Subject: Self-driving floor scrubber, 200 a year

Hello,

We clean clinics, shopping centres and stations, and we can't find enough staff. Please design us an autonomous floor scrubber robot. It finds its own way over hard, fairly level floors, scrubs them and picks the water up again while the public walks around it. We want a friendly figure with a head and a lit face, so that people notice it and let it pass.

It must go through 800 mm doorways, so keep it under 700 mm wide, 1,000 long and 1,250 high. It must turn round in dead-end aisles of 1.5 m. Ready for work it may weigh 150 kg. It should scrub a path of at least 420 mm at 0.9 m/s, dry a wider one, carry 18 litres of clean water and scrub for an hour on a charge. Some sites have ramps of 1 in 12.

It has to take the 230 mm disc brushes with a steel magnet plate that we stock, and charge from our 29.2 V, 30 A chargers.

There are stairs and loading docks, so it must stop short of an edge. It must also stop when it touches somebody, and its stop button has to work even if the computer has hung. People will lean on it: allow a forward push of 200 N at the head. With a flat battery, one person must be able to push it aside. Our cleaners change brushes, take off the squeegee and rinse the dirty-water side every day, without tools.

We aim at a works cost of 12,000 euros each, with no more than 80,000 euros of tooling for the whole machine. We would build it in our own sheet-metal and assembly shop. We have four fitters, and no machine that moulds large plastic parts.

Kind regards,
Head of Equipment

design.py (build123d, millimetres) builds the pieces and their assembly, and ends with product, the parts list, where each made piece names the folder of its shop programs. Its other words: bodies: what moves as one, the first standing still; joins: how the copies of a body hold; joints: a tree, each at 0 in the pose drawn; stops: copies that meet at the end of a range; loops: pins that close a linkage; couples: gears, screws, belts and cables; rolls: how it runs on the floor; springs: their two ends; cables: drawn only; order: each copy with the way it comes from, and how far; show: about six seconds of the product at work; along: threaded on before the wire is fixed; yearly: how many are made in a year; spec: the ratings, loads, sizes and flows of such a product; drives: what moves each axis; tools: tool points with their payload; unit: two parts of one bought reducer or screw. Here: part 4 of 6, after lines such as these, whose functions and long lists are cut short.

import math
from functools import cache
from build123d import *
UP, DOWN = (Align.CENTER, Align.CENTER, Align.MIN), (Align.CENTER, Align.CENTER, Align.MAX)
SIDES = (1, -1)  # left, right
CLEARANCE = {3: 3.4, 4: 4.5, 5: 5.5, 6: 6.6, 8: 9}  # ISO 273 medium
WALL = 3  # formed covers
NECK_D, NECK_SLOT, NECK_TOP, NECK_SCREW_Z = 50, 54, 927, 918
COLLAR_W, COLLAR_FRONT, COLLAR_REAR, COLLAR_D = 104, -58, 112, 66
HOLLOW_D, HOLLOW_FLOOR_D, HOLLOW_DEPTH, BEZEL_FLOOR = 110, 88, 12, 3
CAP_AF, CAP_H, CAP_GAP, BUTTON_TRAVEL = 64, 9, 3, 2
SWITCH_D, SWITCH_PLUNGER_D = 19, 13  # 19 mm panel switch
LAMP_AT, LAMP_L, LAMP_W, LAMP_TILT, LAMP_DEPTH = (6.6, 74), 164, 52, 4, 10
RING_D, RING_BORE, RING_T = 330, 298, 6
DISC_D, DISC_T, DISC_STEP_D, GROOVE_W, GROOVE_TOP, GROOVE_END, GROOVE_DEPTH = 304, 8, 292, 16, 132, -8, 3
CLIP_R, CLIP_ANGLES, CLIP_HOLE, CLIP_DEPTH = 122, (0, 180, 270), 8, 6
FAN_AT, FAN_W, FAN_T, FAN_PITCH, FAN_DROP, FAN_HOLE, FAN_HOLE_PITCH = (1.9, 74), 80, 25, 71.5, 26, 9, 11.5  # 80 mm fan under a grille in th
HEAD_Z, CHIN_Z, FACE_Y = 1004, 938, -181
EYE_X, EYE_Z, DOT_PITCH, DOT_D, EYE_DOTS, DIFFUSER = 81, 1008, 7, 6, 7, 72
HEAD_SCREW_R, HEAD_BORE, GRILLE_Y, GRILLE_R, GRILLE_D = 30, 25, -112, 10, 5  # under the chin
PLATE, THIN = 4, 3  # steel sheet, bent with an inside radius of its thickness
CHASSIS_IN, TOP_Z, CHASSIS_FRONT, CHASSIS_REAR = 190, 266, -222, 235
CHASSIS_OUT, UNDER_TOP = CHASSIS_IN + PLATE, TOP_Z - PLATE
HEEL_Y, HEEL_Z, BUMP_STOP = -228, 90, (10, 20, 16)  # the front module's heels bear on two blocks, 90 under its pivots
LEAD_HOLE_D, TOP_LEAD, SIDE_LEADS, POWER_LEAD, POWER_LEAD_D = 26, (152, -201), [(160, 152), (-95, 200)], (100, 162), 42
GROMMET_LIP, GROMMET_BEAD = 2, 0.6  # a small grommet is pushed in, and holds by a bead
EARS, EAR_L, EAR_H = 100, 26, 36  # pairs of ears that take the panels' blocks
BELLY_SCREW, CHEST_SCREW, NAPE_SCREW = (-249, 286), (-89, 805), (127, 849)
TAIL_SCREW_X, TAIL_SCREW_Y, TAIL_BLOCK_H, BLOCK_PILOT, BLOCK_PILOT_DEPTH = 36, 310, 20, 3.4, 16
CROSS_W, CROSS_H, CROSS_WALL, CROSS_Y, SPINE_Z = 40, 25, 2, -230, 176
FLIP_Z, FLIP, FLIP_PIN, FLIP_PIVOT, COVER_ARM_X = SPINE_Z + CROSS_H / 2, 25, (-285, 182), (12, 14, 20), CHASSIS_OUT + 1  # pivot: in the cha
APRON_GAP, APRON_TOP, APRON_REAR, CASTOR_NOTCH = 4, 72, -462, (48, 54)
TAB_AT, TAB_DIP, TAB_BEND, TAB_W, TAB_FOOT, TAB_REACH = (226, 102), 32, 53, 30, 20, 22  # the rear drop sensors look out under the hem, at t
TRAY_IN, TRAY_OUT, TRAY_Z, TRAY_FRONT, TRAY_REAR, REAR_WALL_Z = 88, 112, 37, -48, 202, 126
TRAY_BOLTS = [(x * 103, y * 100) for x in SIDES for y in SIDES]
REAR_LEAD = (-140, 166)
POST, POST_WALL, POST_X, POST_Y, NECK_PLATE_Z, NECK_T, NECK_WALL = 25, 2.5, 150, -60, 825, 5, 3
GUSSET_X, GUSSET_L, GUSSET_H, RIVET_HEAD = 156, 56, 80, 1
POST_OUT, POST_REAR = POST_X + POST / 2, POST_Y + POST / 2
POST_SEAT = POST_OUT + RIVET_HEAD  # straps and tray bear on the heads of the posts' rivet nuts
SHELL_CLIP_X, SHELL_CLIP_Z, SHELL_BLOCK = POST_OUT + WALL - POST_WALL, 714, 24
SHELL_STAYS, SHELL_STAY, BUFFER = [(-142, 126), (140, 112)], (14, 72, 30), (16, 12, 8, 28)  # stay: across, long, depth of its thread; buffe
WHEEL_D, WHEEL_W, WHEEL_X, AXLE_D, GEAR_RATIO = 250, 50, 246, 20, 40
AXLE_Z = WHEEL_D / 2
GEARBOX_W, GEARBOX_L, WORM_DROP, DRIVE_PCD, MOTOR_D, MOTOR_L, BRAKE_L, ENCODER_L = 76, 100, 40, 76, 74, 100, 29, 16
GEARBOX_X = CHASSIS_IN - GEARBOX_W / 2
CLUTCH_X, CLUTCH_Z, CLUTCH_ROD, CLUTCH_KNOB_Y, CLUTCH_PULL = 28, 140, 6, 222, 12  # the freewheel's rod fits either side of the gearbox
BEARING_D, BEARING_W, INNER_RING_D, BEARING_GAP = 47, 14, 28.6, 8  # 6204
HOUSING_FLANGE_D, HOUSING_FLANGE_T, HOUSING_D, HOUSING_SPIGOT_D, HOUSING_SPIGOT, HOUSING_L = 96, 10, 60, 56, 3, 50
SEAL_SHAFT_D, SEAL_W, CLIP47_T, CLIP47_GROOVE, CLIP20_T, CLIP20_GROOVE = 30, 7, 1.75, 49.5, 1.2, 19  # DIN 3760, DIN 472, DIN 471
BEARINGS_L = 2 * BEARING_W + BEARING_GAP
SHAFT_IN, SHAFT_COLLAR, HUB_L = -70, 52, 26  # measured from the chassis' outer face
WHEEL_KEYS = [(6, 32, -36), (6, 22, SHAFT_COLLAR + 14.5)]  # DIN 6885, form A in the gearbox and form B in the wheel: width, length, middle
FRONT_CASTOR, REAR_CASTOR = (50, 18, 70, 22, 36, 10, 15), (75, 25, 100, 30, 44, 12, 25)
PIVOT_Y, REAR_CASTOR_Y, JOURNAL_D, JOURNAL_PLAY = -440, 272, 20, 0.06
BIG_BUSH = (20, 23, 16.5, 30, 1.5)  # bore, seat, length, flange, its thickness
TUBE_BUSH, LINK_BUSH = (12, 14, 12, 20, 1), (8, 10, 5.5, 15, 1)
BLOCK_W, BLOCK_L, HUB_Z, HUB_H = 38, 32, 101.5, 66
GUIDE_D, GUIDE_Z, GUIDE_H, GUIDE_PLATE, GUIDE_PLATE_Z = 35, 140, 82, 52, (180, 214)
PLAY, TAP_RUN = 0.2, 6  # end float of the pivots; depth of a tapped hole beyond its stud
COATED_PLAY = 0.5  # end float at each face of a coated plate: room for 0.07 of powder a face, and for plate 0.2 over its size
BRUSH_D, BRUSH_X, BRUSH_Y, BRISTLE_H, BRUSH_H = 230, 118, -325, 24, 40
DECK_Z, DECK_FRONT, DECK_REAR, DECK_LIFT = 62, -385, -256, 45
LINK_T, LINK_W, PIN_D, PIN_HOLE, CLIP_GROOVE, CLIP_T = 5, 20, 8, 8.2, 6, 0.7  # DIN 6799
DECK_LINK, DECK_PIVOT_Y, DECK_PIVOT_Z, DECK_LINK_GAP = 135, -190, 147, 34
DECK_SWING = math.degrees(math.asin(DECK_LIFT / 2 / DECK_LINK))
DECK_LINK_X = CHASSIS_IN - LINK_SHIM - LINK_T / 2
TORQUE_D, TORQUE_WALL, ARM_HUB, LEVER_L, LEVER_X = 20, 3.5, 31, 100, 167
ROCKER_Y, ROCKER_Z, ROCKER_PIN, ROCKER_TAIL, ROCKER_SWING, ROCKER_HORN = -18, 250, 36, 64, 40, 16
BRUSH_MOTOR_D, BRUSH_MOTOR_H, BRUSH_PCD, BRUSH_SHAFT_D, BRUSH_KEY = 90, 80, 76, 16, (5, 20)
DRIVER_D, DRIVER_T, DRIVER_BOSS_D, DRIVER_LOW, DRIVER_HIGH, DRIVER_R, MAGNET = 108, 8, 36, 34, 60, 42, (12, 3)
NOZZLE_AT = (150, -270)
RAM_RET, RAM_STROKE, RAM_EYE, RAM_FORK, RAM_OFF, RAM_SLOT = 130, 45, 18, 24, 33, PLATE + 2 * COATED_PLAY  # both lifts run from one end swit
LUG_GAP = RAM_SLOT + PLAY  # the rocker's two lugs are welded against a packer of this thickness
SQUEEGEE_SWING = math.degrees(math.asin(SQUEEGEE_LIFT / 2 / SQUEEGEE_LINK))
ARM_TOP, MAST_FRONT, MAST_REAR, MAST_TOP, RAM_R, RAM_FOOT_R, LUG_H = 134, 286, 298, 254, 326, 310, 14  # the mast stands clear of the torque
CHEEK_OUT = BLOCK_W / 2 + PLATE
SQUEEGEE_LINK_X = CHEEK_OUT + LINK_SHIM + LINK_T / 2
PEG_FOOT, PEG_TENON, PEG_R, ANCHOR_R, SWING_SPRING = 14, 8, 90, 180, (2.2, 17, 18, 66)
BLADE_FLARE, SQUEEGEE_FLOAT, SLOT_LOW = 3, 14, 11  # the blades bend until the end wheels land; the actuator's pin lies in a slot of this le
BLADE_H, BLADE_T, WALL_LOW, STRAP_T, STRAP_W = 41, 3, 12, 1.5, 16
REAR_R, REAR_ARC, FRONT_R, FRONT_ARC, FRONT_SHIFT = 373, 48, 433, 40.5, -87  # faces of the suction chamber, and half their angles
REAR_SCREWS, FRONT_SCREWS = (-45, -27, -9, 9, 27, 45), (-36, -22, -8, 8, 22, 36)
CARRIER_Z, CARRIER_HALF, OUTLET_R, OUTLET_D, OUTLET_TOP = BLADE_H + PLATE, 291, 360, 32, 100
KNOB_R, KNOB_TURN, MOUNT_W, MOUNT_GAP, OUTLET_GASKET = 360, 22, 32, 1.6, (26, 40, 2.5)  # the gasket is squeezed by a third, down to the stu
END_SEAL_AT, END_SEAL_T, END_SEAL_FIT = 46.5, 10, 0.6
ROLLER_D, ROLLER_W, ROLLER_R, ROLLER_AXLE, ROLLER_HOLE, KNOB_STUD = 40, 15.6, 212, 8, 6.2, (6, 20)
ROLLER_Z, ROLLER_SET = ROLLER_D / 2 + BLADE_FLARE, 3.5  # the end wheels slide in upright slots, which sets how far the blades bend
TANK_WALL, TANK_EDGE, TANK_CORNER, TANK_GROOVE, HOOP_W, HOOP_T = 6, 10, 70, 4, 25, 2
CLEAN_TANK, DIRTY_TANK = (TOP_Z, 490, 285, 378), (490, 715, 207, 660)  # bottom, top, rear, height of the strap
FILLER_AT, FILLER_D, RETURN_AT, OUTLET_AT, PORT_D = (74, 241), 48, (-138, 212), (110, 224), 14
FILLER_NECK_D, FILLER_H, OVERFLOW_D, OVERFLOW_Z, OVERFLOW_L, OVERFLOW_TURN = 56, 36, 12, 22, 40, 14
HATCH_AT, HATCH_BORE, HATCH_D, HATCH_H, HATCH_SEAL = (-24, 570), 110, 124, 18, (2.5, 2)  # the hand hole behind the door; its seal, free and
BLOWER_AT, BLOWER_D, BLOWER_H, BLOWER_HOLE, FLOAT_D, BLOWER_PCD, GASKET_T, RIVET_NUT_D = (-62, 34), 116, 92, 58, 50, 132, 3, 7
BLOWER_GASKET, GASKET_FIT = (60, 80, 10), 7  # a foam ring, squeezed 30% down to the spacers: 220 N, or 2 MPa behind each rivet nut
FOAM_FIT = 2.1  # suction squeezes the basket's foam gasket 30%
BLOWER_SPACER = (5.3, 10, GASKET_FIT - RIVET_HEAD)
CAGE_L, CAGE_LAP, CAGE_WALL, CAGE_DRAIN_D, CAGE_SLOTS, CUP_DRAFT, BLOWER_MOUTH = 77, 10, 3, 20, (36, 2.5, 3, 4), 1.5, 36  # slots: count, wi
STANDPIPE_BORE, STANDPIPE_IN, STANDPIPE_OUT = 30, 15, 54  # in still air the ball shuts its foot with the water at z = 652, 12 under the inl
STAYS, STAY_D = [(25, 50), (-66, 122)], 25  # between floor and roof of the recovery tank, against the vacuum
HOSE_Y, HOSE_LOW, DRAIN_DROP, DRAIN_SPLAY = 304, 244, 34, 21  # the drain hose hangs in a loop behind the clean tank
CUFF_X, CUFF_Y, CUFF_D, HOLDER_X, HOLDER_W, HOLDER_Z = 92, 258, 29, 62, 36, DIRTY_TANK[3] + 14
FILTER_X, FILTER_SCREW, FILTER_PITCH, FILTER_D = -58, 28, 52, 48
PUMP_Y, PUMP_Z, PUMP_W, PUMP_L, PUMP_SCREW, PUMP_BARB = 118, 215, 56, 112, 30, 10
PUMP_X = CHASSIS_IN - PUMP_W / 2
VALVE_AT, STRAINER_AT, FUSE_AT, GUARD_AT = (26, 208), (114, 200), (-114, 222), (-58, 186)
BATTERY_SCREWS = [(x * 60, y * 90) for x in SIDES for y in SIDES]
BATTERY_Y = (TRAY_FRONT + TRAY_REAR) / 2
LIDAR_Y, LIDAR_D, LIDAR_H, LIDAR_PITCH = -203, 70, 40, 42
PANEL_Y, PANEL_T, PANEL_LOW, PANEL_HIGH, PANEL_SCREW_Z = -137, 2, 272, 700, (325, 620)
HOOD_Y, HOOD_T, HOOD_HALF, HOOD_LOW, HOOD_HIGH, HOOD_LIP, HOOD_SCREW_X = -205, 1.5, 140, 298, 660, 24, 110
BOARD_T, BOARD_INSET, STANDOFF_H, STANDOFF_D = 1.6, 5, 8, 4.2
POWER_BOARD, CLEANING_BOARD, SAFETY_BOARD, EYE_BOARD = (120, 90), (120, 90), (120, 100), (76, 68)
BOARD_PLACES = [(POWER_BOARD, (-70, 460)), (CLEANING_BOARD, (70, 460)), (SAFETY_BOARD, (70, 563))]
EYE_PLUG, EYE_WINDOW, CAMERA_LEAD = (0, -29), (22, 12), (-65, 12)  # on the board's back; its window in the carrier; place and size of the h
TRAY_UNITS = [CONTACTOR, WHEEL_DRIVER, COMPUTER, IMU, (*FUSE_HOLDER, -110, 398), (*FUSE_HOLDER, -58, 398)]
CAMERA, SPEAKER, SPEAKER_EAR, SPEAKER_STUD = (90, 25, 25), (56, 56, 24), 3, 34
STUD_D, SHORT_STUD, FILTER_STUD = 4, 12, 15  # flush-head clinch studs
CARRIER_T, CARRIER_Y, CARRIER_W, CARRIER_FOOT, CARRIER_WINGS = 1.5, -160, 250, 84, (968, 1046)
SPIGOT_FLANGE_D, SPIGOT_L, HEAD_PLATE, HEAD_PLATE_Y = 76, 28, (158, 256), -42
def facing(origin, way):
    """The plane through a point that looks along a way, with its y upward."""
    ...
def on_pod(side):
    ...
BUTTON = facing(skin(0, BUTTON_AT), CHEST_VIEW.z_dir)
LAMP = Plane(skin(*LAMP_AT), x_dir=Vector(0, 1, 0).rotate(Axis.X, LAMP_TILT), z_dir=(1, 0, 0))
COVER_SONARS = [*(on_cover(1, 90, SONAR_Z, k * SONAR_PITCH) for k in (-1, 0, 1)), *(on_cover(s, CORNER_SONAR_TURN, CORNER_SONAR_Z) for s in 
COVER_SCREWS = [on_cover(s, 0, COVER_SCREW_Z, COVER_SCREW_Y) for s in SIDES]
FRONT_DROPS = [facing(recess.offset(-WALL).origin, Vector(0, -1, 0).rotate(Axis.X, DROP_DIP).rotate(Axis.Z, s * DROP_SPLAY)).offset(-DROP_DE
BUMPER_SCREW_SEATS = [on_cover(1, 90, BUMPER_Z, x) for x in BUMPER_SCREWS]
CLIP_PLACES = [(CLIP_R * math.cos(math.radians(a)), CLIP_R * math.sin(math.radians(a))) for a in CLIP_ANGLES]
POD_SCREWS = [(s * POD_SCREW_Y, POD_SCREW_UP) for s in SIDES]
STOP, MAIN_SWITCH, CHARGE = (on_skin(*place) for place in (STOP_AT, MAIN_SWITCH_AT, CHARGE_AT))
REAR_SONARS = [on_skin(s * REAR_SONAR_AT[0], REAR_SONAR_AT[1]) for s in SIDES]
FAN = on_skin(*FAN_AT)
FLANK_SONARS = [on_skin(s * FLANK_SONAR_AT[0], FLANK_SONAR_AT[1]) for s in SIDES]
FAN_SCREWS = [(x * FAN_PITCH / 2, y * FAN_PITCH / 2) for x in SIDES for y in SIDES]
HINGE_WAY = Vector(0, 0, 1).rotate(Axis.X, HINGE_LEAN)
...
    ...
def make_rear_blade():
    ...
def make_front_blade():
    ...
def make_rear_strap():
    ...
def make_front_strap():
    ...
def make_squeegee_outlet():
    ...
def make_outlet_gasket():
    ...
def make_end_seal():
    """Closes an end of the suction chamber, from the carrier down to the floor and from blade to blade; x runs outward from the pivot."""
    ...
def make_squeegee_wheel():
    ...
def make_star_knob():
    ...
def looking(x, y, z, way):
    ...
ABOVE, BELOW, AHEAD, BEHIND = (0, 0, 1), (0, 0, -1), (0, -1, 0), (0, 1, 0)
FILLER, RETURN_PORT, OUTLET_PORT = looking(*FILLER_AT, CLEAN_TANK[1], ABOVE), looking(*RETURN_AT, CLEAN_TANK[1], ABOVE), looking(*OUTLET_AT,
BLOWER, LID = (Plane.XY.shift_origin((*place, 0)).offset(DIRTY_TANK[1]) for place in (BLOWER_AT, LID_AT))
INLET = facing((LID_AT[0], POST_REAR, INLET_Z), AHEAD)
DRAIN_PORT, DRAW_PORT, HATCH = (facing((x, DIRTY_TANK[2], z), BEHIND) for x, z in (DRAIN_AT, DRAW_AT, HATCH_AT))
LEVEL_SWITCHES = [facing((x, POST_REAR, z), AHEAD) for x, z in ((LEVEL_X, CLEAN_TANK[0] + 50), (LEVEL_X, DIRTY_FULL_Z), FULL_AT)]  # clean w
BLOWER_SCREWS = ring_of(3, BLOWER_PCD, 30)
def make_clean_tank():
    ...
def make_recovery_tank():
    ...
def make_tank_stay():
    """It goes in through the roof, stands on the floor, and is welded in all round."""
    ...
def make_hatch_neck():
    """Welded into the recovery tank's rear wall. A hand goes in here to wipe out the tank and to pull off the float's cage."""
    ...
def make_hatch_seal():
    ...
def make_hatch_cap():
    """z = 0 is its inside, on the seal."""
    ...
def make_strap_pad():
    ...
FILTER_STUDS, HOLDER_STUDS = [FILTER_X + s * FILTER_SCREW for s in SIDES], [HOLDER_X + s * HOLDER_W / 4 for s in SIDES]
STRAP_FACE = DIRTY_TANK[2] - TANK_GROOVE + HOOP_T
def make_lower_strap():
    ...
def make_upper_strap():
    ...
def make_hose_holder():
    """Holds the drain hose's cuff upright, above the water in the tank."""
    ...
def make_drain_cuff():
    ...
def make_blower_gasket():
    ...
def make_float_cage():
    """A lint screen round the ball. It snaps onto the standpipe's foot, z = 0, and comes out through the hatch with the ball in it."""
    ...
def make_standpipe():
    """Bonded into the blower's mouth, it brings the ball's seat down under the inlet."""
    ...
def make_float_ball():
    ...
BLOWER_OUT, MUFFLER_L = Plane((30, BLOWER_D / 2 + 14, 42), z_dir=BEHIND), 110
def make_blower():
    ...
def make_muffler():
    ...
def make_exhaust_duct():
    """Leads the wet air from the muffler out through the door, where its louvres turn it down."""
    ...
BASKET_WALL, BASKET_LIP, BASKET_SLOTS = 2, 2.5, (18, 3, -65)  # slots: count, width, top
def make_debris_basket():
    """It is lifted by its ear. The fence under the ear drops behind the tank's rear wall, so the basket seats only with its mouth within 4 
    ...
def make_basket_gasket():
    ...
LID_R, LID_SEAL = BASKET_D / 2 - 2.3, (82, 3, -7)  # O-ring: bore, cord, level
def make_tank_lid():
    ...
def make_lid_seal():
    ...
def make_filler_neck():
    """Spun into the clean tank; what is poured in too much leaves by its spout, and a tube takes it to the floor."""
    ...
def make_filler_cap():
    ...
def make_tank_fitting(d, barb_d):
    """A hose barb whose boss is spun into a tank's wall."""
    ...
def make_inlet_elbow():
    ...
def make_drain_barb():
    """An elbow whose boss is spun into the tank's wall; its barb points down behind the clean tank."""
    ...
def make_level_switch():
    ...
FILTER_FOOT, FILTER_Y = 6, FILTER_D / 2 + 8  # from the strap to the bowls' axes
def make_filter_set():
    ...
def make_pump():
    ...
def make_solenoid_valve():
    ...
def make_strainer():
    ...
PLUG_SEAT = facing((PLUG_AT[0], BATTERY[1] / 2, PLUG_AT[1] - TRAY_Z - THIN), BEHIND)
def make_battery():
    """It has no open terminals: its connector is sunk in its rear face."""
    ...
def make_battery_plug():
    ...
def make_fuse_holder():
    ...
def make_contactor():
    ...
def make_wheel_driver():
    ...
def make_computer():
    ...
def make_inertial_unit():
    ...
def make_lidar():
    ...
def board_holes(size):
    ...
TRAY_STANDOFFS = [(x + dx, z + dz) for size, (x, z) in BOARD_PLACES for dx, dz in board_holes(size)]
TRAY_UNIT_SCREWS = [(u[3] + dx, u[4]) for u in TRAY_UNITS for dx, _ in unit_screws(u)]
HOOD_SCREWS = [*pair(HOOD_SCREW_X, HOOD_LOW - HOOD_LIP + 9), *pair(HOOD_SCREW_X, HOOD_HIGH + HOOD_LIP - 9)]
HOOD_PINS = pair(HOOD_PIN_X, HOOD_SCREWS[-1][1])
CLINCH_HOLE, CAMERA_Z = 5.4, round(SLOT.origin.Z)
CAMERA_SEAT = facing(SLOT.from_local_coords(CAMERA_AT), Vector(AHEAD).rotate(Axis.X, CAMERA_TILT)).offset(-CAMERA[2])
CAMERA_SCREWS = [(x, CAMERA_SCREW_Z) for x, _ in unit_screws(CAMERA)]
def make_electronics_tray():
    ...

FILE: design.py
def make_splash_hood():
    section = [(PANEL_Y, HOOD_LOW - HOOD_LIP), (PANEL_Y, HOOD_LOW), (HOOD_Y + HOOD_T, HOOD_LOW), (HOOD_Y + HOOD_T, HOOD_HIGH), (PANEL_Y, HOOD_HIGH), (PANEL_Y, HOOD_HIGH + HOOD_LIP)]
    with BuildPart() as hood:
        extrude(strip(Plane.YZ, section, HOOD_T), amount=HOOD_HALF, both=True)
        with BuildSketch(across(PANEL_Y)):
            with Locations(HOOD_SCREWS):
                Circle(CLEARANCE[4] / 2)
            with Locations(HOOD_PINS[0]):
                Circle(STANDOFF_D / 2 + 0.1)
            with Locations(HOOD_PINS[1]):
                SlotCenterToCenter(2, STANDOFF_D + 0.2)
            with Locations(CAMERA_SCREWS):
                Circle(CLINCH_HOLE / 2)
            with Locations((CAMERA_LEAD[0], CAMERA_Z)):
                Circle(CAMERA_LEAD[1] / 2)
            with Locations((0, 440)), GridLocations(0, 18, 1, 10):  # vents
                SlotOverall(180, 6)
        extrude(amount=PANEL_Y - HOOD_Y, mode=Mode.SUBTRACT)
    return hood.part


EYE_STANDOFFS = [(s * EYE_X + dx, EYE_Z + dz) for s in SIDES for dx, dz in board_holes(EYE_BOARD)]
CHIN_FLOOR = CHIN_Z + WALL
HEAD_DECK = CHIN_FLOOR + PLATE


def head_floor_holes():
    with BuildSketch() as holes:
        Circle(HEAD_BORE / 2)
        with Locations((0, GRILLE_Y)):
            Circle(GRILLE_R + GRILLE_D + 2)
        with Locations(HEAD_SCREWS):
            Circle(CLEARANCE[4] / 2)
    return holes.sketch


def make_head_plate():
    """Bonded over the flat of the chin, it spreads a push on the head before that reaches the neck."""
    with BuildPart() as plate:
        with BuildSketch(Plane.XY.offset(CHIN_FLOOR)):
            with Locations((0, HEAD_PLATE_Y)):
                Ellipse(HEAD_PLATE[0] / 2, HEAD_PLATE[1] / 2)
            add(head_floor_holes(), mode=Mode.SUBTRACT)
        extrude(amount=PLATE)
    return plate.part


def make_eye_carrier():
    low, high = CARRIER_WINGS
    with BuildPart() as carrier:
        extrude(strip(Plane.YZ, [(CARRIER_Y - CARRIER_T, low), (CARRIER_Y - CARRIER_T, HEAD_DECK), (HEAD_SCREW_R + 10, HEAD_DECK)], CARRIER_T), amount=CARRIER_FOOT / 2, both=True)
        with BuildSketch(across(CARRIER_Y)):
            with Locations((0, (low + high) / 2)):
                RectangleRounded(CARRIER_W, high - low, 5)
            with Locations(EYE_STANDOFFS):
                Circle(STANDOFF_D / 2, mode=Mode.SUBTRACT)
            with Locations(pair(EYE_X, EYE_Z + EYE_PLUG[1])):
                RectangleRounded(*EYE_WINDOW, 3, mode=Mode.SUBTRACT)
        extrude(amount=CARRIER_T)
        with BuildSketch(Plane.XY.offset(HEAD_DECK)):
            add(head_floor_holes())
            with Locations(pair(SPEAKER_STUD, GRILLE_Y)):
                Circle(STUD_D / 2)
        extrude(amount=CARRIER_T, mode=Mode.SUBTRACT)
    return carrier.part


SPIGOT_R = NECK_D / 2 - NECK_WALL - 0.2
SPIGOT = [(SPIGOT_R - 1, NECK_TOP - SPIGOT_L), (SPIGOT_R, NECK_TOP - SPIGOT_L + 1), (SPIGOT_R, NECK_TOP), (COLLAR_D / 2, NECK_TOP), (SPIGOT_FLANGE_D / 2, NECK_TOP + 5), (SPIGOT_FLANGE_D / 2, CHIN_Z)]


def make_head_spigot():
    with BuildPart() as spigot:
        revolve(solid(SPIGOT), Axis.Z)
        Cylinder(HEAD_BORE / 2, CHIN_Z, align=UP, mode=Mode.SUBTRACT)
        with Locations((0, 0, CHIN_Z)), Locations(HEAD_SCREWS):
            Hole(2, CHIN_Z - NECK_TOP)
        with Locations(Plane.YZ * Pos(0, NECK_SCREW_Z)):
            Cylinder(5 / 2, NECK_D, mode=Mode.SUBTRACT)
    return spigot.part


def make_light_strip():
    return sleeve(DISC_STEP_D + 0.2, RING_BORE - 1, RING_T - 0.5)


def make_light_bar():
    with BuildPart() as bar:
        Box(90, 14, 4, align=DOWN)
    return bar.part


def panel_barrel(flange_d, flange_h, depth):
    """What a 22 mm panel device has outside the panel, in it and behind it."""
    return solid([(10, -depth), (10, -14), (11, -14), (11, 0), (flange_d / 2, 0), (flange_d / 2, flange_h - 1), (flange_d / 2 - 1, flange_h)])


def make_stop_body():
    with BuildPart() as body:
        revolve(panel_barrel(30, 11, 47), Axis.Z)
        revolve(solid([(8.6, -6), (8.6, 4), (7.1, 4), (7.1, 11)]), Axis.Z, mode=Mode.SUBTRACT)
    return body.part


def make_stop_head():
    with BuildPart() as mushroom:
        revolve(solid([(8.5, -1), (8.5, 4), (7, 4), (7, 20), (18, 22), (20, 25), (20, 33), (17, 37), (8, 39)]), Axis.Z)
    return mushroom.part


def make_main_switch():
    with BuildPart() as switch:
        revolve(panel_barrel(34, 6, 40), Axis.Z)
        Box(8, 30, 20, align=UP)
    return switch.part


def make_charge_socket():
    with BuildPart() as socket:
        revolve(panel_barrel(32, 8, 30), Axis.Z)
        with Locations((0, 0, 8)):  # its cap, shut
            Cylinder(14, 4, align=UP)
            Box(10, 20, 4, align=(Align.CENTER, Align.MAX, Align.MIN))
    return socket.part


def make_ring_nut(d, af, height):
    with BuildPart() as nut:
        with BuildSketch():
            RegularPolygon(af / 2, 6, major_radius=False)
            Circle(d / 2, mode=Mode.SUBTRACT)
        extrude(amount=-height)
    return nut.part


def make_panel_seal():
    return sleeve(22, 30, 2)


def make_switch_body():
    r = SWITCH_D / 2
    with BuildPart() as body:
        revolve(solid([(r - 1.5, -30), (r - 1.5, -14), (r, -14), (r, 0), (r + 1.5, 0), (r + 1.5, 1.5)]), Axis.Z)
        revolve(solid([(7.6, -10), (7.6, -4), (SWITCH_PLUNGER_D / 2 + 0.1, -4), (SWITCH_PLUNGER_D / 2 + 0.1, 1.5)]), Axis.Z, mode=Mode.SUBTRACT)
    return body.part


def make_switch_plunger():
    with BuildPart() as plunger:
        revolve(solid([(7.5, BUTTON_TRAVEL - 10), (7.5, -4), (SWITCH_PLUNGER_D / 2, -4), (SWITCH_PLUNGER_D / 2, CAP_GAP + 4)]), Axis.Z)
    return plunger.part


# ================================================================ standard parts
def screw(d, length, head_outline, key):
    with BuildPart() as part:
        revolve(solid([(0.38 * d, -length), (d / 2, 0.12 * d - length), (d / 2, 0), *head_outline]), Axis.Z)
        with BuildSketch(Plane.XY.offset(head_outline[-1][1])):
            RegularPolygon(key / 2, 6, major_radius=False)
        extrude(amount=-0.55 * head_outline[-1][1], mode=Mode.SUBTRACT)
    return part.part

@cache
def make_cap_screw(d, length):  # ISO 4762
    head_d, key = {3: (5.5, 2.5), 4: (7, 3), 5: (8.5, 4), 6: (10, 5), 8: (13, 6)}[d]
    return screw(d, length, [(head_d / 2, 0), (head_d / 2, 0.9 * d), (0.45 * head_d, d)], key)


@cache
def make_button_screw(d, length):  # ISO 7380
    head_d, key = {4: (7.6, 2.5), 5: (9.5, 3), 6: (10.5, 4), 8: (14, 5)}[d]
    return screw(d, length, [(head_d / 2, 0), (head_d / 2, 0.08 * d), (0.45 * head_d, 0.22 * d), (0.36 * head_d, 0.41 * d), (0.2 * head_d, 0.55 * d)], key)


def make_tapping_screw(length=16):
    with BuildPart() as part:
        revolve(solid([(0.4, -length), (2.1, 3.4 - length), (2.1, 0), (4, 0), (4, 2), (2.6, 3.5)]), Axis.Z)
    return part.part


SHOULDER_L = ROLLER_W + 2 * PLAY


def make_shoulder_screw():  # ISO 7379; z = 0 is the shoulder's end
    with BuildPart() as part:
        revolve(solid([(2.4, -11), (3, -10.4), (3, 0), (ROLLER_AXLE / 2, 0), (ROLLER_AXLE / 2, SHOULDER_L), (6.5, SHOULDER_L), (6.5, SHOULDER_L + 5), (6, SHOULDER_L + 5.5)]), Axis.Z)
        with BuildSketch(Plane.XY.offset(SHOULDER_L + 5.5)):
            RegularPolygon(2, 6, major_radius=False)
        extrude(amount=-3, mode=Mode.SUBTRACT)
    return part.part


@cache
def make_bush(size):
    """Its flange stands on z = 0, and its sleeve runs down."""
    bore, seat, length, flange, t = size
    with BuildPart() as bush:
        revolve(profile([(bore / 2, t - length), (seat / 2 - 0.4, t - length), (seat / 2, t - length + 0.6), (seat / 2, 0), (flange / 2, 0), (flange / 2, t), (bore / 2, t)]), Axis.Z)
    return bush.part


@cache
def make_clip(bore, outside, t, gap):
    """A circlip or E-clip, open toward +y."""
    with BuildPart() as clip:
        add(sleeve(bore, outside, t))
        Box(gap, outside, 2 * t, align=(Align.CENTER, Align.MIN, Align.CENTER), mode=Mode.SUBTRACT)
    return clip.part


def make_bearing_ring(bore, outside):
    return sleeve(bore, outside, BEARING_W)


def make_key(width, length):
    with BuildPart() as key:
        with BuildSketch(Plane.XZ):
            SlotOverall(length, width, rotation=90)
        extrude(amount=-width)
    return key.part


def make_wheel_key():
    width, length, _ = WHEEL_KEYS[1]
    with BuildPart() as key:
        with BuildSketch(Plane.XZ):
            Rectangle(width, length)
        extrude(amount=-width)
    return key.part


def make_stud(d, length):
    with BuildPart() as stud:
        Cylinder(d / 2, length, align=UP)
        chamfer(stud.edges().group_by(Axis.Z)[-1], 0.1 * d)
    return stud.part


def make_lock_nut(d):  # ISO 10511
    af, hexagon, collar = {4: (7, 3.2, 1.8), 6: (10, 5.2, 1.8)}[d]
    with BuildPart() as nut:
        with BuildSketch():
            RegularPolygon(af / 2, 6, major_radius=False)
        extrude(amount=hexagon)
        with Locations((0, 0, hexagon)):
            Cone(0.47 * af, 0.4 * af, collar, align=UP)
        Hole(d / 2)
    return nut.part


def make_grommet(hole, sheet, inner=GROMMET_LIP):
    """An open rubber grommet in a sheet that lies under z = 0."""
    r, lip = hole / 2, GROMMET_LIP
    with BuildPart() as grommet:
        revolve(profile([(r - lip, lip), (r + lip / 2, lip), (r + lip, 0), (r, 0), (r, -sheet), (r + inner, -sheet), (r + inner - lip / 2, -sheet - lip), (r - lip, -sheet - lip)]), Axis.Z)
    return grommet.part


def make_dowel(d, length):
    with BuildPart() as dowel:
        Cylinder(d / 2, length, align=UP)
        chamfer(dowel.edges().filter_by(GeomType.CIRCLE), d / 10)
    return dowel.part


def make_magnet():
    with BuildPart() as magnet:
        Cylinder(MAGNET[0] / 2, MAGNET[1], align=UP)
    return magnet.part


def make_shaft_seal():
    with BuildPart() as seal:
        r, lip = BEARING_D / 2, SEAL_SHAFT_D / 2
        revolve(profile([(r, 0), (r, SEAL_W), (lip + 1, SEAL_W), (lip, 2), (lip + 2, 1), (lip + 3, SEAL_W - 2), (r - 2, SEAL_W - 2), (r - 2, 0)]), Axis.Z)
    return seal.part


def make_clinch_nut():
    with BuildPart() as nut:
        revolve(profile([(2, -0.9), (CLINCH_HOLE / 2, -0.9), (CLINCH_HOLE / 2, 0), (3.95, 0), (3.95, 2), (2, 2)]), Axis.Z)
    return nut.part


def make_rivet_nut(length, end=0):
    """end is the thickness of a closed end; the bulge that it forms behind the wall is left off"""
    with BuildPart() as nut:
        revolve(solid([(RIVET_NUT_D / 2, -length), (RIVET_NUT_D / 2, 0), (5, 0), (5, RIVET_HEAD)]), Axis.Z)
        with Locations((0, 0, RIVET_HEAD)):
            Hole(5 / 2, RIVET_HEAD + length - end)
    return nut.part


def make_trim_clip():
    r = CLIP_HOLE / 2
    with BuildPart() as clip:
        revolve(solid([(r - 1.5, -WALL - 7), (r + 0.5, -WALL - 1.2), (r - 0.1, -WALL), (r - 0.1, CLIP_DEPTH)]), Axis.Z)
        with Locations((0, 0, 1)):
            Box(2, 20, 20, align=DOWN, mode=Mode.SUBTRACT)
    return clip.part


# ================================================================ where the copies stand; of a pair, the left one comes first
def placed(part, places):
    return [place * part for place in places]


def shifted(planes, by):
    return [plane.offset(by) for plane in planes]


def turned_back(planes):
    return [Plane(p.origin, x_dir=p.x_dir, z_dir=-p.z_dir) for p in planes]


def pattern(planes, points, by=0):
    """Planes at points of other planes, so far above them."""
    return [Plane(p.from_local_coords((*point, by)), x_dir=p.x_dir, z_dir=p.z_dir) for p in planes for point in points]


def sideways(x, y, z, way):
    return facing((x, y, z), (way, 0, 0))


def both_sides(x, points):
    return [sideways(s * x, y, z, s) for s in SIDES for y, z in points]


def level(x, y, z=0):
    return Plane((x, y, z))


FACE, SWING_AXIS, REAR_AXIS = facing((0, FACE_Y, HEAD_Z), AHEAD), level(0, PIVOT_Y), level(0, REAR_CASTOR_Y)
PODS, AXLES = [on_pod(s) for s in SIDES], both_sides(CHASSIS_OUT, [(0, AXLE_Z)])
GEARMOTORS = [level(s * GEARBOX_X, 0, AXLE_Z) for s in SIDES]
FREEWHEELS = [looking(x, MOTOR_Y, z, BEHIND) for x, z in pair(GEARBOX_X - CLUTCH_X, CLUTCH_Z)]
BEARING_SEATS = [axle.offset(z) for axle in AXLES for z in (0, BEARING_W + BEARING_GAP)]
KEY_SEATS = [pattern(AXLES, [(0, AXLE_D / 2 - KEY_DEPTH)], middle) for _, _, middle in WHEEL_KEYS]
DRIVE_BOLTS = pattern(AXLES, ring_of(4, DRIVE_PCD), HOUSING_FLANGE_T)
WHEEL_WASHER, BRUSH_WASHER = (8.4, 24, 2), (6.4, 18, 1.6)  # ISO 7093
WHEEL_WASHERS = shifted(AXLES, SHAFT_COLLAR + HUB_L)
FRONT_SEAT, REAR_SEAT = SWING_AXIS.offset(FRONT_CASTOR[2]), REAR_AXIS.offset(REAR_CASTOR[2])
BIG_BUSHES = [p for axis, z, h in ((SWING_AXIS, HUB_Z, HUB_H), (REAR_AXIS, GUIDE_Z, GUIDE_H)) for p in (axis.offset(z + h), *turned_back([axis.offset(z)]))]

LIFT_AXIS, ROCKER_AXIS = Pos(0, DECK_PIVOT_Y, DECK_PIVOT_Z), Pos(LEVER_X, ROCKER_Y, ROCKER_Z)
DECK_RAM_WAY = Vector(0, DECK_PIVOT_Y, DECK_PIVOT_Z + LEVER_L) - Vector(0, *on_rocker(ROCKER_PIN))
DECK_RAM, DECK_RAM_L = Plane((LEVER_X, *on_rocker(ROCKER_PIN)), x_dir=(1, 0, 0), z_dir=DECK_RAM_WAY), DECK_RAM_WAY.length
ROCKER_PIN_SEAT = sideways(*ROCKER_AXIS.position, -1).offset(ROCKER_GRIP / 2)
SQUEEGEE_RAM_WAY = Vector(0, RAM_FOOT_R - RAM_R, MOUNT_Z + SLOT_LOW + SQUEEGEE_FLOAT + LUG_H - MAST_TOP)
SQUEEGEE_RAM, SQUEEGEE_RAM_L = Plane((0, PIVOT_Y + RAM_R, MAST_TOP - LUG_H), x_dir=(1, 0, 0), z_dir=SQUEEGEE_RAM_WAY), SQUEEGEE_RAM_WAY.length
RAM_EYES = [ram.offset(z).origin for ram, length in ((DECK_RAM, DECK_RAM_L), (SQUEEGEE_RAM, SQUEEGEE_RAM_L)) for z in (0, length)]
RAM_PINS = [sideways(*eye, way).offset(RAM_EYE / 2) for eye, way in zip(RAM_EYES, (-1, -1, 1, 1))]
LOWER_PIVOT = (DECK_PIVOT_Y, DECK_PIVOT_Z - DECK_LINK_GAP)
# The eyes of the links, each looking at the cheek that carries it: the deck's two arms, its two links, then the squeegee's four
LINK_EYES = [
    *(sideways(s * DECK_LINK_X, *DECK_PINS[0], -s) for s in SIDES),
    *(sideways(s * DECK_LINK_X, *pin, s * way) for s in SIDES for pin, way in ((LOWER_PIVOT, 1), (DECK_PINS[1], -1))),
    *(sideways(s * SQUEEGEE_LINK_X, PIVOT_Y + r, z, -s) for s in SIDES for pins in zip(ARM_PINS, MOUNT_PINS) for r, z in pins),
]
LINK_BUSHES, LINK_PINS = shifted(LINK_EYES, LINK_T / 2), shifted(turned_back(LINK_EYES), (LINK_T + COATED_PLAY) / 2)
PIN_CLIPS = [*shifted(LINK_PINS, -LINK_GRIP - CLIP_T), *shifted(RAM_PINS, -RAM_GRIP - CLIP_T), ROCKER_PIN_SEAT.offset(-ROCKER_GRIP - CLIP_T), *(Plane(HINGE.offset(s * HINGE_GRIP / 2).origin, x_dir=s * HINGE.y_dir, z_dir=s * HINGE_WAY) for s in SIDES)]
TUBE_BUSHES, ROD_SHIMS, ROD_CLIPS = (both_sides(x, [(DECK_PIVOT_Y, DECK_PIVOT_Z)]) for x in (TORQUE_HALF, CHASSIS_OUT, ROD_GRIP / 2))
BRUSH_AXES, NOZZLES = [level(*p) for p in BRUSHES], [level(*p, MOTOR_FOOT) for p in pair(*NOZZLE_AT)]
MOTOR_SCREWS = turned_back(pattern(BRUSH_AXES, ring_of(4, BRUSH_PCD), DECK_Z))
BRUSH_WASHERS, DOWEL_L = turned_back(shifted(BRUSH_AXES, DRIVER_LOW)), 20
BLADE_SCREWS = [
    *(Plane(SWING_AXIS.location * radial(REAR_STRAP[0] + STRAP_T, a, 0, 1).location) for a in REAR_SCREWS),
    *(Plane(SWING_AXIS.location * radial(FRONT_STRAP[0], a, FRONT_SHIFT, -1).location) for a in FRONT_SCREWS),
]
ROLLER_SEATS, KNOBS = both_sides(CARRIER_HALF, [(PIVOT_Y + ROLLER_R, ROLLER_Z)]), pattern([SWING_AXIS], pair(*KNOB_AT), MOUNT_Z)
ROLLER_NUTS = turned_back(shifted(ROLLER_SEATS, -PLATE))

POST_NUTS = both_sides(POST_OUT, [(POST_Y, z) for z in POST_NUT_Z])
STRAP_SCREWS = both_sides(POST_SEAT + HOOP_T, [(POST_Y, z) for z in HOOP_Z])
TRAY_SCREWS = both_sides(POST_SEAT + PANEL_T, [(POST_Y, z) for z in PANEL_SCREW_Z])
BARBS, BLOWER_SEAT, LID_SEAT = [OUTLET_PORT, DRAW_PORT, RETURN_PORT], BLOWER.offset(GASKET_FIT), LID.offset(FOAM_FIT + BASKET_LIP)
STANDPIPE_FOOT, HATCH_CAP = BLOWER_SEAT.offset(-STANDPIPE_OUT), HATCH.offset(HATCH_H + HATCH_SEAL[1])
MUFFLER_SEAT, DRAIN_ELBOW = Plane(BLOWER_SEAT.location * BLOWER_OUT.location), Plane(DRAIN_PORT.location * Rot(Z=DRAIN_SPLAY))
STRAP_PADS = [Plane((s * POST_SEAT, 70, z), x_dir=BEHIND, z_dir=(s, 0, 0)) for z in HOOP_Z for s in SIDES]
RIVET_NUTS, BLOWER_BOLTS = pattern([BLOWER], BLOWER_SCREWS), pattern([BLOWER_SEAT], BLOWER_SCREWS, 5)
FILTERS, CUFF = facing((FILTER_X, STRAP_FACE, HOOP_Z[1]), BEHIND), level(CUFF_X, CUFF_Y, HOLDER_Z + HOOP_T)
PUMPS, PUMP_BOLTS = [level(s * PUMP_X, PUMP_Y, PUMP_Z) for s in SIDES], both_sides(CHASSIS_OUT, PUMP_SCREWS)
VALVE_SEAT = Plane((CHASSIS_IN, *VALVE_AT), x_dir=ABOVE, z_dir=(-1, 0, 0))
STRAINER_SEAT, FUSE_SEAT, GUARD_SEAT = (facing((x, REAR_WALL_Y, z), BEHIND) for x, z in (STRAINER_AT, FUSE_AT, GUARD_AT))
CHASSIS_UNIT_SCREWS = [*(sideways(CHASSIS_OUT, *p, 1) for p in VALVE_SCREWS), *(facing((x, TRAY_REAR, z), AHEAD) for x, z in WALL_UNITS)]
BATTERY_SEAT, LIDAR_SEAT = level(0, BATTERY_Y, TRAY_Z + THIN), level(0, LIDAR_Y, UNDER_TOP)
BATTERY_BOLTS, LIDAR_BOLTS = turned_back(pattern([BATTERY_SEAT], BATTERY_SCREWS, -THIN)), pattern([LIDAR_SEAT], LIDAR_SCREWS, PLATE)
CRADLE_BOLTS, CRADLE_NUTS = (turned_back(pattern([BATTERY_SEAT], TRAY_BOLTS, z)) for z in (-THIN, THIN))
BATTERY_PLUG = Plane(BATTERY_SEAT.location * PLUG_SEAT.location)

TRAY, CARRIER = facing((0, PANEL_Y, 0), AHEAD), facing((0, CARRIER_Y - CARRIER_T, 0), AHEAD)
UNIT_SEATS = pattern([TRAY], [u[3:] for u in TRAY_UNITS])
HOOD, SPEAKER_SEAT = facing((0, HOOD_Y, 0), AHEAD), level(0, GRILLE_Y, HEAD_DECK + CARRIER_T)
STRAP_STUDS = [facing((x, STRAP_FACE - HOOP_T, HOOP_Z[1]), BEHIND) for x in FILTER_STUDS + HOLDER_STUDS]
SPEAKER_STUDS = pattern([SPEAKER_SEAT], pair(SPEAKER_STUD, 0), -CARRIER_T)
LOCK_NUTS = [*shifted(STRAP_STUDS[:2], HOOP_T + FILTER_FOOT), *shifted(STRAP_STUDS[2:], 2 * HOOP_T), *shifted(SPEAKER_STUDS, CARRIER_T + SPEAKER_EAR)]
CHASSIS_GROMMETS = [*both_sides(CHASSIS_OUT, SIDE_LEADS), *(level(*p, TOP_Z) for p in pair(*TOP_LEAD))]
WALL_GROMMETS = [facing((x, REAR_WALL_Y, z), BEHIND) for x, z in (REAR_LEAD, *pair(PUMP_X, PUMP_Z))]
POWER_GROMMETS = both_sides(CHASSIS_OUT, [POWER_LEAD])
STANDOFFS = [*pattern([TRAY], TRAY_STANDOFFS, -PANEL_T), *pattern([CARRIER], EYE_STANDOFFS, -CARRIER_T)]
BOARD_SEATS = pattern([TRAY], [at for _, at in BOARD_PLACES], STANDOFF_H - PANEL_T)
EYE_BOARD_SEATS = pattern([CARRIER], pair(EYE_X, EYE_Z), STANDOFF_H - CARRIER_T)
UNIT_SCREWS = turned_back([*pattern([TRAY], TRAY_UNIT_SCREWS, -PANEL_T), *pattern([CAMERA_SEAT], unit_screws(CAMERA), -PANEL_T)])
CLINCH_NUTS = turned_back([*pattern([TRAY], HOOD_SCREWS, -PANEL_T), *pattern([HOOD], CAMERA_SCREWS, -HOOD_T)])
HOOD_BOLTS = [*pattern([TRAY], HOOD_SCREWS, HOOD_T), *pattern([HOOD], CAMERA_SCREWS, PANEL_T)]
HEAD_BOLTS, NECK_BOLTS = pattern([level(0, 0, HEAD_DECK + CARRIER_T)], HEAD_SCREWS), both_sides(COLLAR_D / 2, [(0, NECK_SCREW_Z)])

BLOCK_SCREWS = [*both_sides(EARS / 2 + PLATE, [BELLY_SCREW]), *both_sides(EARS / 2 + NECK_T, [CHEST_SCREW, NAPE_SCREW])]
TAIL_BOLTS = [looking(*p, GUIDE_PLATE_Z[0] - TAIL_BLOCK_H, BELOW) for p in TAIL_SCREWS]
SHELL_BOLTS, RAIL_BOLTS, TRIM_CLIPS = pattern(PODS, POD_SCREWS), turned_back(shifted(BUMPER_SCREW_SEATS, -WALL - APRON_GAP - THIN)), pattern(PODS, CLIP_PLACES)
TRIM_CLIPS += both_sides(SHELL_CLIP_X, [(POST_Y, SHELL_CLIP_Z)])
WELD_NUTS = shifted([*SHELL_BOLTS, *COVER_SCREWS], -WALL - THIN)
FLIP_SEATS, FLIP_PINS, STOP_PIN_L = both_sides(CHASSIS_OUT, [(CROSS_Y, FLIP_Z)]), both_sides(CHASSIS_IN, [FLIP_PIN]), 10
APRON_SPACERS = shifted(BUMPER_SCREW_SEATS, -WALL - APRON_GAP)
DROP_TABS = [Plane((s * CHASSIS_IN, *TAB_AT), x_dir=Vector(0, 0, s).rotate(Axis.X, -TAB_DIP), z_dir=(-s, 0, 0)) for s in SIDES]
DROP_SENSORS = [*FRONT_DROPS, *(Plane(tab.location * TAB_SEAT.location) for tab in DROP_TABS)]
STAY_SEATS, BUFFER_FIT = both_sides(CHASSIS_OUT, SHELL_STAYS), 0.3
BUFFER_TIPS = [seat.offset((pod.offset(-WALL).origin - seat.origin).dot(pod.z_dir) / seat.z_dir.dot(pod.z_dir) + BUFFER_FIT) for seat in STAY_SEATS for pod in [PODS[seat.origin.X < 0]]]
FAN_SEAT = turned_back([FAN.offset(-FAN_DROP)])[0]
FAN_BOLTS = pattern([FAN_SEAT], FAN_SCREWS, FAN_T)
DOOR_MAGNETS = [CATCH.offset(z) for z in CATCH_MAGNETS]
SONARS = [*COVER_SONARS, *FLANK_SONARS, *REAR_SONARS]
LIGHT_BARS = [Plane((s * (LAMP.origin.X - LAMP_DEPTH), LAMP.origin.Y, LAMP.origin.Z), x_dir=LAMP.x_dir, z_dir=(s, 0, 0)) for s in SIDES]
SWITCH_SEAT, PANEL_SEATS, SEAL_FIT, NUT_SAG = BUTTON.offset(-HOLLOW_DEPTH), [STOP, MAIN_SWITCH, CHARGE], 1.4, (0.7, 0.7, 0.85)  # the 2 mm seals are squeezed 30%
DEVICES, PANEL_NUTS = shifted(PANEL_SEATS, SEAL_FIT), [seat.offset(-WALL - sag) for seat, sag in zip(PANEL_SEATS, NUT_SAG)]
FLOAT_Z = CAGE_WALL - CAGE_L + math.sqrt(FLOAT_D**2 - CAGE_DRAIN_D**2) / 2
FLOAT_RISE = round(-math.sqrt(FLOAT_D**2 - STANDPIPE_BORE**2) / 2 - FLOAT_Z, 1)

if __name__ == "__main__":
    assembly = Compound(children=[
        make_chassis(),  # Chassis-1
        Pos(0, CROSS_Y, SPINE_Z + CROSS_H / 2) * make_cross_tube(),  # Cross tube-1
        make_spine(),  # Spine-1
        SWING_AXIS * make_pivot_post(),  # Pivot post-1
        *placed(make_spring_peg(), [Pos(0, PIVOT_Y + ANCHOR_R, SPINE_Z) * Rot(X=180), Pos(0, PIVOT_Y + PEG_R, ARM_TOP + PLATE)]),  # Spring peg
        make_spring_anchor(),  # Spring anchor-1

        *placed(make_swing_stop(), [Pos(X=s * STOP_X) for s in SIDES]),  # Swing stop
        *placed(make_bump_stop(), [Pos(s * (CHASSIS_OUT + BUMP_STOP[0] / 2), HEEL_Y, HEEL_Z) for s in SIDES]),  # Bump stop
        make_cover_bar(),  # Cover bar-1
        *[Location((0, BATTERY_Y, 0), (0, 0, turn)) * make_battery_cradle() for turn in (0, 180)],  # Battery cradle
        *placed(make_ring_nut(5, 8, 4.7), CRADLE_NUTS),  # Cradle nut
        make_rear_wall(),  # Rear wall-1
        *placed(make_castor_rib(), [Pos(s * (GUIDE_PLATE + PLATE) / 2, 0) for s in SIDES]),  # Castor rib
        REAR_AXIS.offset(GUIDE_PLATE_Z[0]) * make_tail_plate(),  # Tail plate-1
        REAR_AXIS.offset(GUIDE_PLATE_Z[1]) * make_guide_plate(),  # Guide plate-1
        REAR_AXIS.offset(GUIDE_Z) * make_castor_guide(),  # Castor guide-1
        *placed(make_post(), [Pos(s * POST_X, POST_Y) * Rot(Z=90 - 90 * s) for s in SIDES]),  # Post
        *placed(make_post_gusset(), [Pos(X=s * GUSSET_X) for s in SIDES]),  # Post gusset
        make_neck_plate(),  # Neck plate-1
        make_neck_tube(),  # Neck tube-1
        *placed(make_pod_bracket(), [bracket_place(s) for s in SIDES]),  # Pod bracket
        *placed(make_shell_stay(), STAY_SEATS),  # Shell stay
        *placed(make_shell_buffer(), BUFFER_TIPS),  # Shell buffer
        *placed(make_long_lug(), [Pos(X=s * (LUG_GAP + PLATE) / 2) * ROCKER_AXIS * Rot(X=180) for s in SIDES]),  # Long lug
        *placed(make_gearbox_case(), GEARMOTORS),  # Gearbox case
        *placed(make_gearbox_output(), GEARMOTORS),  # Worm wheel
        *placed(make_wheel_motor(), GEARMOTORS),  # Wheel motor
        *placed(make_wheel_rotor(), GEARMOTORS),  # Wheel rotor
        *placed(make_wheel_brake(), GEARMOTORS),  # Wheel brake
        *placed(make_wheel_encoder(), GEARMOTORS),  # Wheel encoder
        *placed(make_freewheel_rod(), FREEWHEELS),  # Freewheel rod
        *placed(make_bearing_housing(), AXLES),  # Bearing housing
        *placed(make_wheel_shaft(), AXLES),  # Wheel shaft
        *placed(make_bearing_ring(AXLE_D, INNER_RING_D), BEARING_SEATS),  # Inner ring
        *placed(make_bearing_ring(INNER_RING_D + 0.1, BEARING_D), BEARING_SEATS),  # Outer ring
        *placed(make_inner_spacer(), shifted(AXLES, BEARING_W)),  # Inner spacer
        *placed(make_outer_spacer(), shifted(AXLES, BEARING_W)),  # Outer spacer
        *placed(make_clip(CLIP20_GROOVE, 24.2, CLIP20_T, 3.6), [*shifted(AXLES, -CLIP20_T), REAR_AXIS.offset(PLUNGER_CLIP_Z)]),  # Shaft circlip
        *placed(make_clip(40.7, CLIP47_GROOVE, CLIP47_T, 7.3), shifted(AXLES, BEARINGS_L)),  # Bore circlip
        *placed(make_shaft_seal(), shifted(AXLES, HOUSING_L - SEAL_W - 1)),  # Shaft seal
        *placed(make_key(*WHEEL_KEYS[0][:2]), KEY_SEATS[0]),  # Gearbox key
        *placed(make_wheel_key(), KEY_SEATS[1]),  # Wheel key
        *placed(make_cap_screw(8, 25), DRIVE_BOLTS),  # Drive bolt
        *placed(make_wheel_centre(), AXLES),  # Wheel centre
        *placed(make_tyre(), AXLES),  # Tyre
        *placed(sleeve(*WHEEL_WASHER), WHEEL_WASHERS),  # Wheel washer
        *placed(make_button_screw(8, 16), shifted(WHEEL_WASHERS, WHEEL_WASHER[2])),  # Wheel screw
        *placed(make_bush(BIG_BUSH), BIG_BUSHES),  # Big bush
        FRONT_SEAT * make_hub_spacer(),  # Hub spacer-1
        FRONT_SEAT * make_castor_head(FRONT_CASTOR),  # Front castor head-1
        FRONT_SEAT * make_castor_fork(FRONT_CASTOR),  # Front castor fork-1
        FRONT_SEAT * make_castor_wheel(FRONT_CASTOR),  # Front castor wheel-1
        REAR_AXIS * make_castor_plunger(),  # Castor plunger-1
        REAR_AXIS * make_spring_seat(),  # Spring seat-1
        REAR_AXIS.offset(SPRING_LOW) * make_castor_spring(),  # Castor spring-1
        REAR_SEAT * make_castor_head(REAR_CASTOR),  # Rear castor head-1
        REAR_SEAT * make_castor_fork(REAR_CASTOR),  # Rear castor fork-1
        REAR_SEAT * make_castor_wheel(REAR_CASTOR),  # Rear castor wheel-1
        LIFT_AXIS * make_torque_tube(),  # Torque tube-1
        *placed(make_lift_arm(), [Pos(X=s * DECK_LINK_X) * LIFT_AXIS * Rot(X=180 + DECK_SWING) for s in SIDES]),  # Lift arm
        Pos(X=LEVER_X) * LIFT_AXIS * Rot(X=90) * make_lift_lever(),  # Lift lever-1
        *placed(make_bush(TUBE_BUSH), TUBE_BUSHES),  # Tube bush
        LIFT_AXIS * Rot(Y=90) * make_lift_rod(),  # Lift rod-1
        *placed(sleeve(*ROD_SHIM), ROD_SHIMS),  # Rod shim
        *placed(make_clip(ROD_CLIP[0], 18.5, ROD_CLIP[1], 7.6), ROD_CLIPS),  # Rod clip
        *placed(make_deck_link(), [Pos(s * DECK_LINK_X, *LOWER_PIVOT) * Rot(X=180 + DECK_SWING) for s in SIDES]),  # Deck link
        *placed(make_squeegee_link(), [Pos(eye.origin) * Rot(X=-SQUEEGEE_SWING) for eye in LINK_EYES[6::2]]),  # Squeegee link
        *placed(make_bush(LINK_BUSH), LINK_BUSHES),  # Link bush
        *placed(make_link_pin(), LINK_PINS),  # Link pin
        *placed(make_actuator_pin(), RAM_PINS),  # Actuator pin
        ROCKER_AXIS * Rot(X=-ROCKER_SWING / 2) * make_deck_rocker(),  # Deck rocker-1
        ROCKER_PIN_SEAT * make_rocker_pin(),  # Rocker pin-1
        Plane(DECK_HOOKS[0], x_dir=(1, 0, 0), z_dir=DECK_SPRING_WAY) * make_deck_spring(),  # Deck spring-1
        *placed(make_clip(CLIP_GROOVE, 12, CLIP_T, 5.3), PIN_CLIPS),  # Pin clip
        *placed(make_actuator_housing(), [DECK_RAM, SQUEEGEE_RAM]),  # Actuator housing
        *placed(make_actuator_rod(), [DECK_RAM.offset(DECK_RAM_L - RAM_RET), SQUEEGEE_RAM.offset(SQUEEGEE_RAM_L - RAM_RET)]),  # Actuator rod
        make_deck(),  # Deck-1
        *placed(make_brush_motor(), BRUSH_AXES),  # Brush motor
        *placed(make_brush_shaft(), BRUSH_AXES),  # Brush shaft
        *placed(make_cap_screw(6, 12), MOTOR_SCREWS),  # Motor screw
        *placed(make_key(*BRUSH_KEY), pattern(BRUSH_AXES, [(0, BRUSH_KEY_R)], BRUSH_KEY_Z)),  # Brush key
        *placed(make_brush_driver(), BRUSH_AXES),  # Brush driver
        *placed(make_dowel(PIN_D, DOWEL_L), pattern(BRUSH_AXES, DRIVER_PINS, DRIVER_TOP - DOWEL_L)),  # Driver pin
        *placed(make_magnet(), [*pattern(BRUSH_AXES, DRIVER_MAGNETS, BRUSH_H), *DOOR_MAGNETS]),  # Magnet
        *placed(sleeve(*BRUSH_WASHER), BRUSH_WASHERS),  # Driver washer
        *placed(make_cap_screw(6, 16), shifted(BRUSH_WASHERS, BRUSH_WASHER[2])),  # Driver screw
        *placed(make_brush(), BRUSH_AXES),  # Brush
        *placed(make_nozzle(), NOZZLES),  # Nozzle
        *placed(make_ring_nut(8, 13, 4), shifted(NOZZLES, -PLATE)),  # Nozzle nut
        SWING_AXIS.offset(HUB_Z) * make_swing_hub(),  # Swing hub-1
        *placed(make_arm_cheek(), [Pos(s * (CHEEK_OUT - PLATE / 2), PIVOT_Y) for s in SIDES]),  # Arm cheek
        SWING_AXIS * make_peg_plate(),  # Peg plate-1
        SWING_AXIS * make_arm_tie(),  # Arm tie-1
        SWING_AXIS * make_mast_cap(),  # Mast cap-1
        Pos(RAM_EYES[2]) * Rot(X=180) * make_short_lug(),  # Short lug-1
        Pos(RAM_EYES[3]) * make_slotted_lug(),  # Slotted lug-1
        looking(*SWING_HOOKS[0], BEHIND) * make_swing_spring(),  # Swing spring-1
        SWING_AXIS * make_mount_plate(),  # Mount plate-1
        *placed(make_mount_cheek(), [Pos(s * (CHEEK_OUT - PLATE / 2), PIVOT_Y) for s in SIDES]),  # Mount cheek
        SWING_AXIS * make_squeegee_carrier(),  # Squeegee carrier-1
        SWING_AXIS * make_chamber_rear(),  # Chamber rear-1
        SWING_AXIS * make_chamber_front(),  # Chamber front-1
        Pos(0, PIVOT_Y + OUTLET_R, MOUNT_Z) * make_squeegee_outlet(),  # Squeegee outlet-1
        Pos(0, PIVOT_Y + OUTLET_R, CARRIER_Z + (MOUNT_GAP - OUTLET_GASKET[2]) / 2) * make_outlet_gasket(),  # Outlet gasket-1
        *placed(make_end_seal(), [facing(SWING_AXIS.origin, (*on_arc(1, s * END_SEAL_AT + 90), 0)) for s in SIDES]),  # End seal
        SWING_AXIS * make_rear_blade(),  # Rear blade-1
        SWING_AXIS * make_front_blade(),  # Front blade-1
        SWING_AXIS * make_rear_strap(),  # Rear strap-1
        SWING_AXIS * make_front_strap(),  # Front strap-1
        *placed(make_button_screw(4, 10), BLADE_SCREWS),  # Blade screw
        *placed(make_squeegee_wheel(), shifted(ROLLER_SEATS, PLAY)),  # Squeegee wheel
        *placed(make_shoulder_screw(), ROLLER_SEATS),  # Shoulder screw
        *placed(make_lock_nut(6), ROLLER_NUTS),  # Roller nut
        *placed(make_stud(*KNOB_STUD), shifted(KNOBS, BLADE_H - MOUNT_Z)),  # Knob stud
        *placed(sleeve(*BRUSH_WASHER[:2], MOUNT_GAP), shifted(KNOBS, CARRIER_Z - MOUNT_Z)),  # Stud washer
        *placed(make_star_knob(), KNOBS),  # Star knob
        make_clean_tank(),  # Clean tank-1
        make_recovery_tank(),  # Recovery tank-1
        Pos(Z=HOOP_Z[0]) * make_lower_strap(),  # Lower strap-1
        Pos(Z=HOOP_Z[1]) * make_upper_strap(),  # Upper strap-1
        *placed(make_cap_screw(5, 16), STRAP_SCREWS),  # Strap screw
        *placed(make_tank_fitting(PORT_D, 8), BARBS),  # Tank barb
        DRAIN_ELBOW * make_drain_barb(),  # Drain barb-1
        *placed(make_tank_stay(), [level(*p, DIRTY_TANK[1]) for p in STAYS]),  # Tank stay
        *placed(make_strap_pad(), STRAP_PADS),  # Strap pad
        *placed(make_level_switch(), LEVEL_SWITCHES),  # Level switch
        FILLER * make_filler_neck(),  # Filler neck-1
        FILLER.offset(FILLER_H) * make_filler_cap(),  # Filler cap-1
        HATCH * make_hatch_neck(),  # Hatch neck-1
        HATCH_CAP.offset(-HATCH_SEAL[0]) * make_hatch_seal(),  # Hatch seal-1
        HATCH_CAP * make_hatch_cap(),  # Hatch cap-1
        INLET * make_inlet_elbow(),  # Inlet elbow-1
        LID.offset((FOAM_FIT - GASKET_T) / 2) * make_basket_gasket(),  # Basket gasket-1
        LID.offset(FOAM_FIT) * make_debris_basket(),  # Debris basket-1
        LID_SEAT * make_tank_lid(),  # Tank lid-1
        LID_SEAT.offset(LID_SEAL[2]) * make_lid_seal(),  # Lid seal-1
        *placed(make_rivet_nut(21, 2), RIVET_NUTS),  # Tank nut
        *placed(make_rivet_nut(12), POST_NUTS),  # Post nut
        *placed(make_ring_nut(5, 8, 4.7), WELD_NUTS),  # Weld nut
        BLOWER.offset((GASKET_FIT - BLOWER_GASKET[2]) / 2) * make_blower_gasket(),  # Blower gasket-1
        *placed(sleeve(*BLOWER_SPACER), shifted(RIVET_NUTS, RIVET_HEAD)),  # Blower spacer
        STANDPIPE_FOOT * make_float_cage(),  # Float cage-1
        STANDPIPE_FOOT.offset(FLOAT_Z) * make_float_ball(),  # Float ball-1
        BLOWER_SEAT * make_blower(),  # Blower-1
        STANDPIPE_FOOT * make_standpipe(),  # Standpipe-1
        MUFFLER_SEAT * make_muffler(),  # Muffler-1
        make_exhaust_duct(),  # Exhaust duct-1
        *placed(make_cap_screw(5, 30), BLOWER_BOLTS),  # Blower screw
        FILTERS * make_filter_set(),  # Filter set-1
        make_hose_holder(),  # Hose holder-1
        CUFF * make_drain_cuff(),  # Drain cuff-1
        *placed(make_stud(STUD_D, FILTER_STUD), STRAP_STUDS[:2]),  # Filter stud
        *placed(make_stud(STUD_D, SHORT_STUD), [*STRAP_STUDS[2:], *SPEAKER_STUDS]),  # Short stud
        *placed(make_lock_nut(4), LOCK_NUTS),  # Lock nut
        *placed(make_grommet(LEAD_HOLE_D, PLATE), CHASSIS_GROMMETS),  # Chassis grommet
        *placed(make_grommet(LEAD_HOLE_D, THIN), WALL_GROMMETS),  # Wall grommet
        *placed(make_grommet(POWER_LEAD_D, PLATE), POWER_GROMMETS),  # Power grommet
        facing((CAMERA_LEAD[0], HOOD_Y, CAMERA_Z), AHEAD) * make_grommet(CAMERA_LEAD[1], HOOD_T),  # Hood grommet-1
        *placed(make_pump(), PUMPS),  # Pump
        *placed(make_cap_screw(5, 12), PUMP_BOLTS),  # Pump screw
        VALVE_SEAT * make_solenoid_valve(),  # Solenoid valve-1
        STRAINER_SEAT * make_strainer(),  # Strainer-1
        FUSE_SEAT * make_fuse_holder(),  # Main fuse-1
        GUARD_SEAT * make_fuse_holder(),  # Charge guard-1
        *placed(make_cap_screw(4, 10), CHASSIS_UNIT_SCREWS),  # Fitting screw
        BATTERY_SEAT * make_battery(),  # Battery-1
        *placed(make_button_screw(6, 12), BATTERY_BOLTS),  # Battery screw
        BATTERY_SEAT.offset(-THIN) * make_battery_tray(),  # Battery tray-1
        *placed(make_button_screw(5, 12), CRADLE_BOLTS),  # Cradle screw
        BATTERY_PLUG * make_battery_plug(),  # Battery plug-1
        LIDAR_SEAT * make_lidar(),  # Lidar-1
        *placed(make_cap_screw(3, 10), LIDAR_BOLTS),  # Lidar screw
        make_electronics_tray(),  # Electronics tray-1
        *placed(make_cap_screw(5, 16), TRAY_SCREWS),  # Tray screw
        UNIT_SEATS[0] * make_contactor(),  # Contactor-1
        UNIT_SEATS[1] * make_wheel_driver(),  # Wheel driver-1
        UNIT_SEATS[2] * make_computer(),  # Computer-1
        UNIT_SEATS[3] * make_inertial_unit(),  # Inertial unit-1

        UNIT_SEATS[4] * make_fuse_holder(),  # Blower fuse-1
        UNIT_SEATS[5] * make_fuse_holder(),  # Cleaning fuse-1
        *placed(make_cap_screw(4, 8), UNIT_SCREWS),  # Unit screw
        *placed(sleeve(3, STANDOFF_D, STANDOFF_H), STANDOFFS),  # Standoff
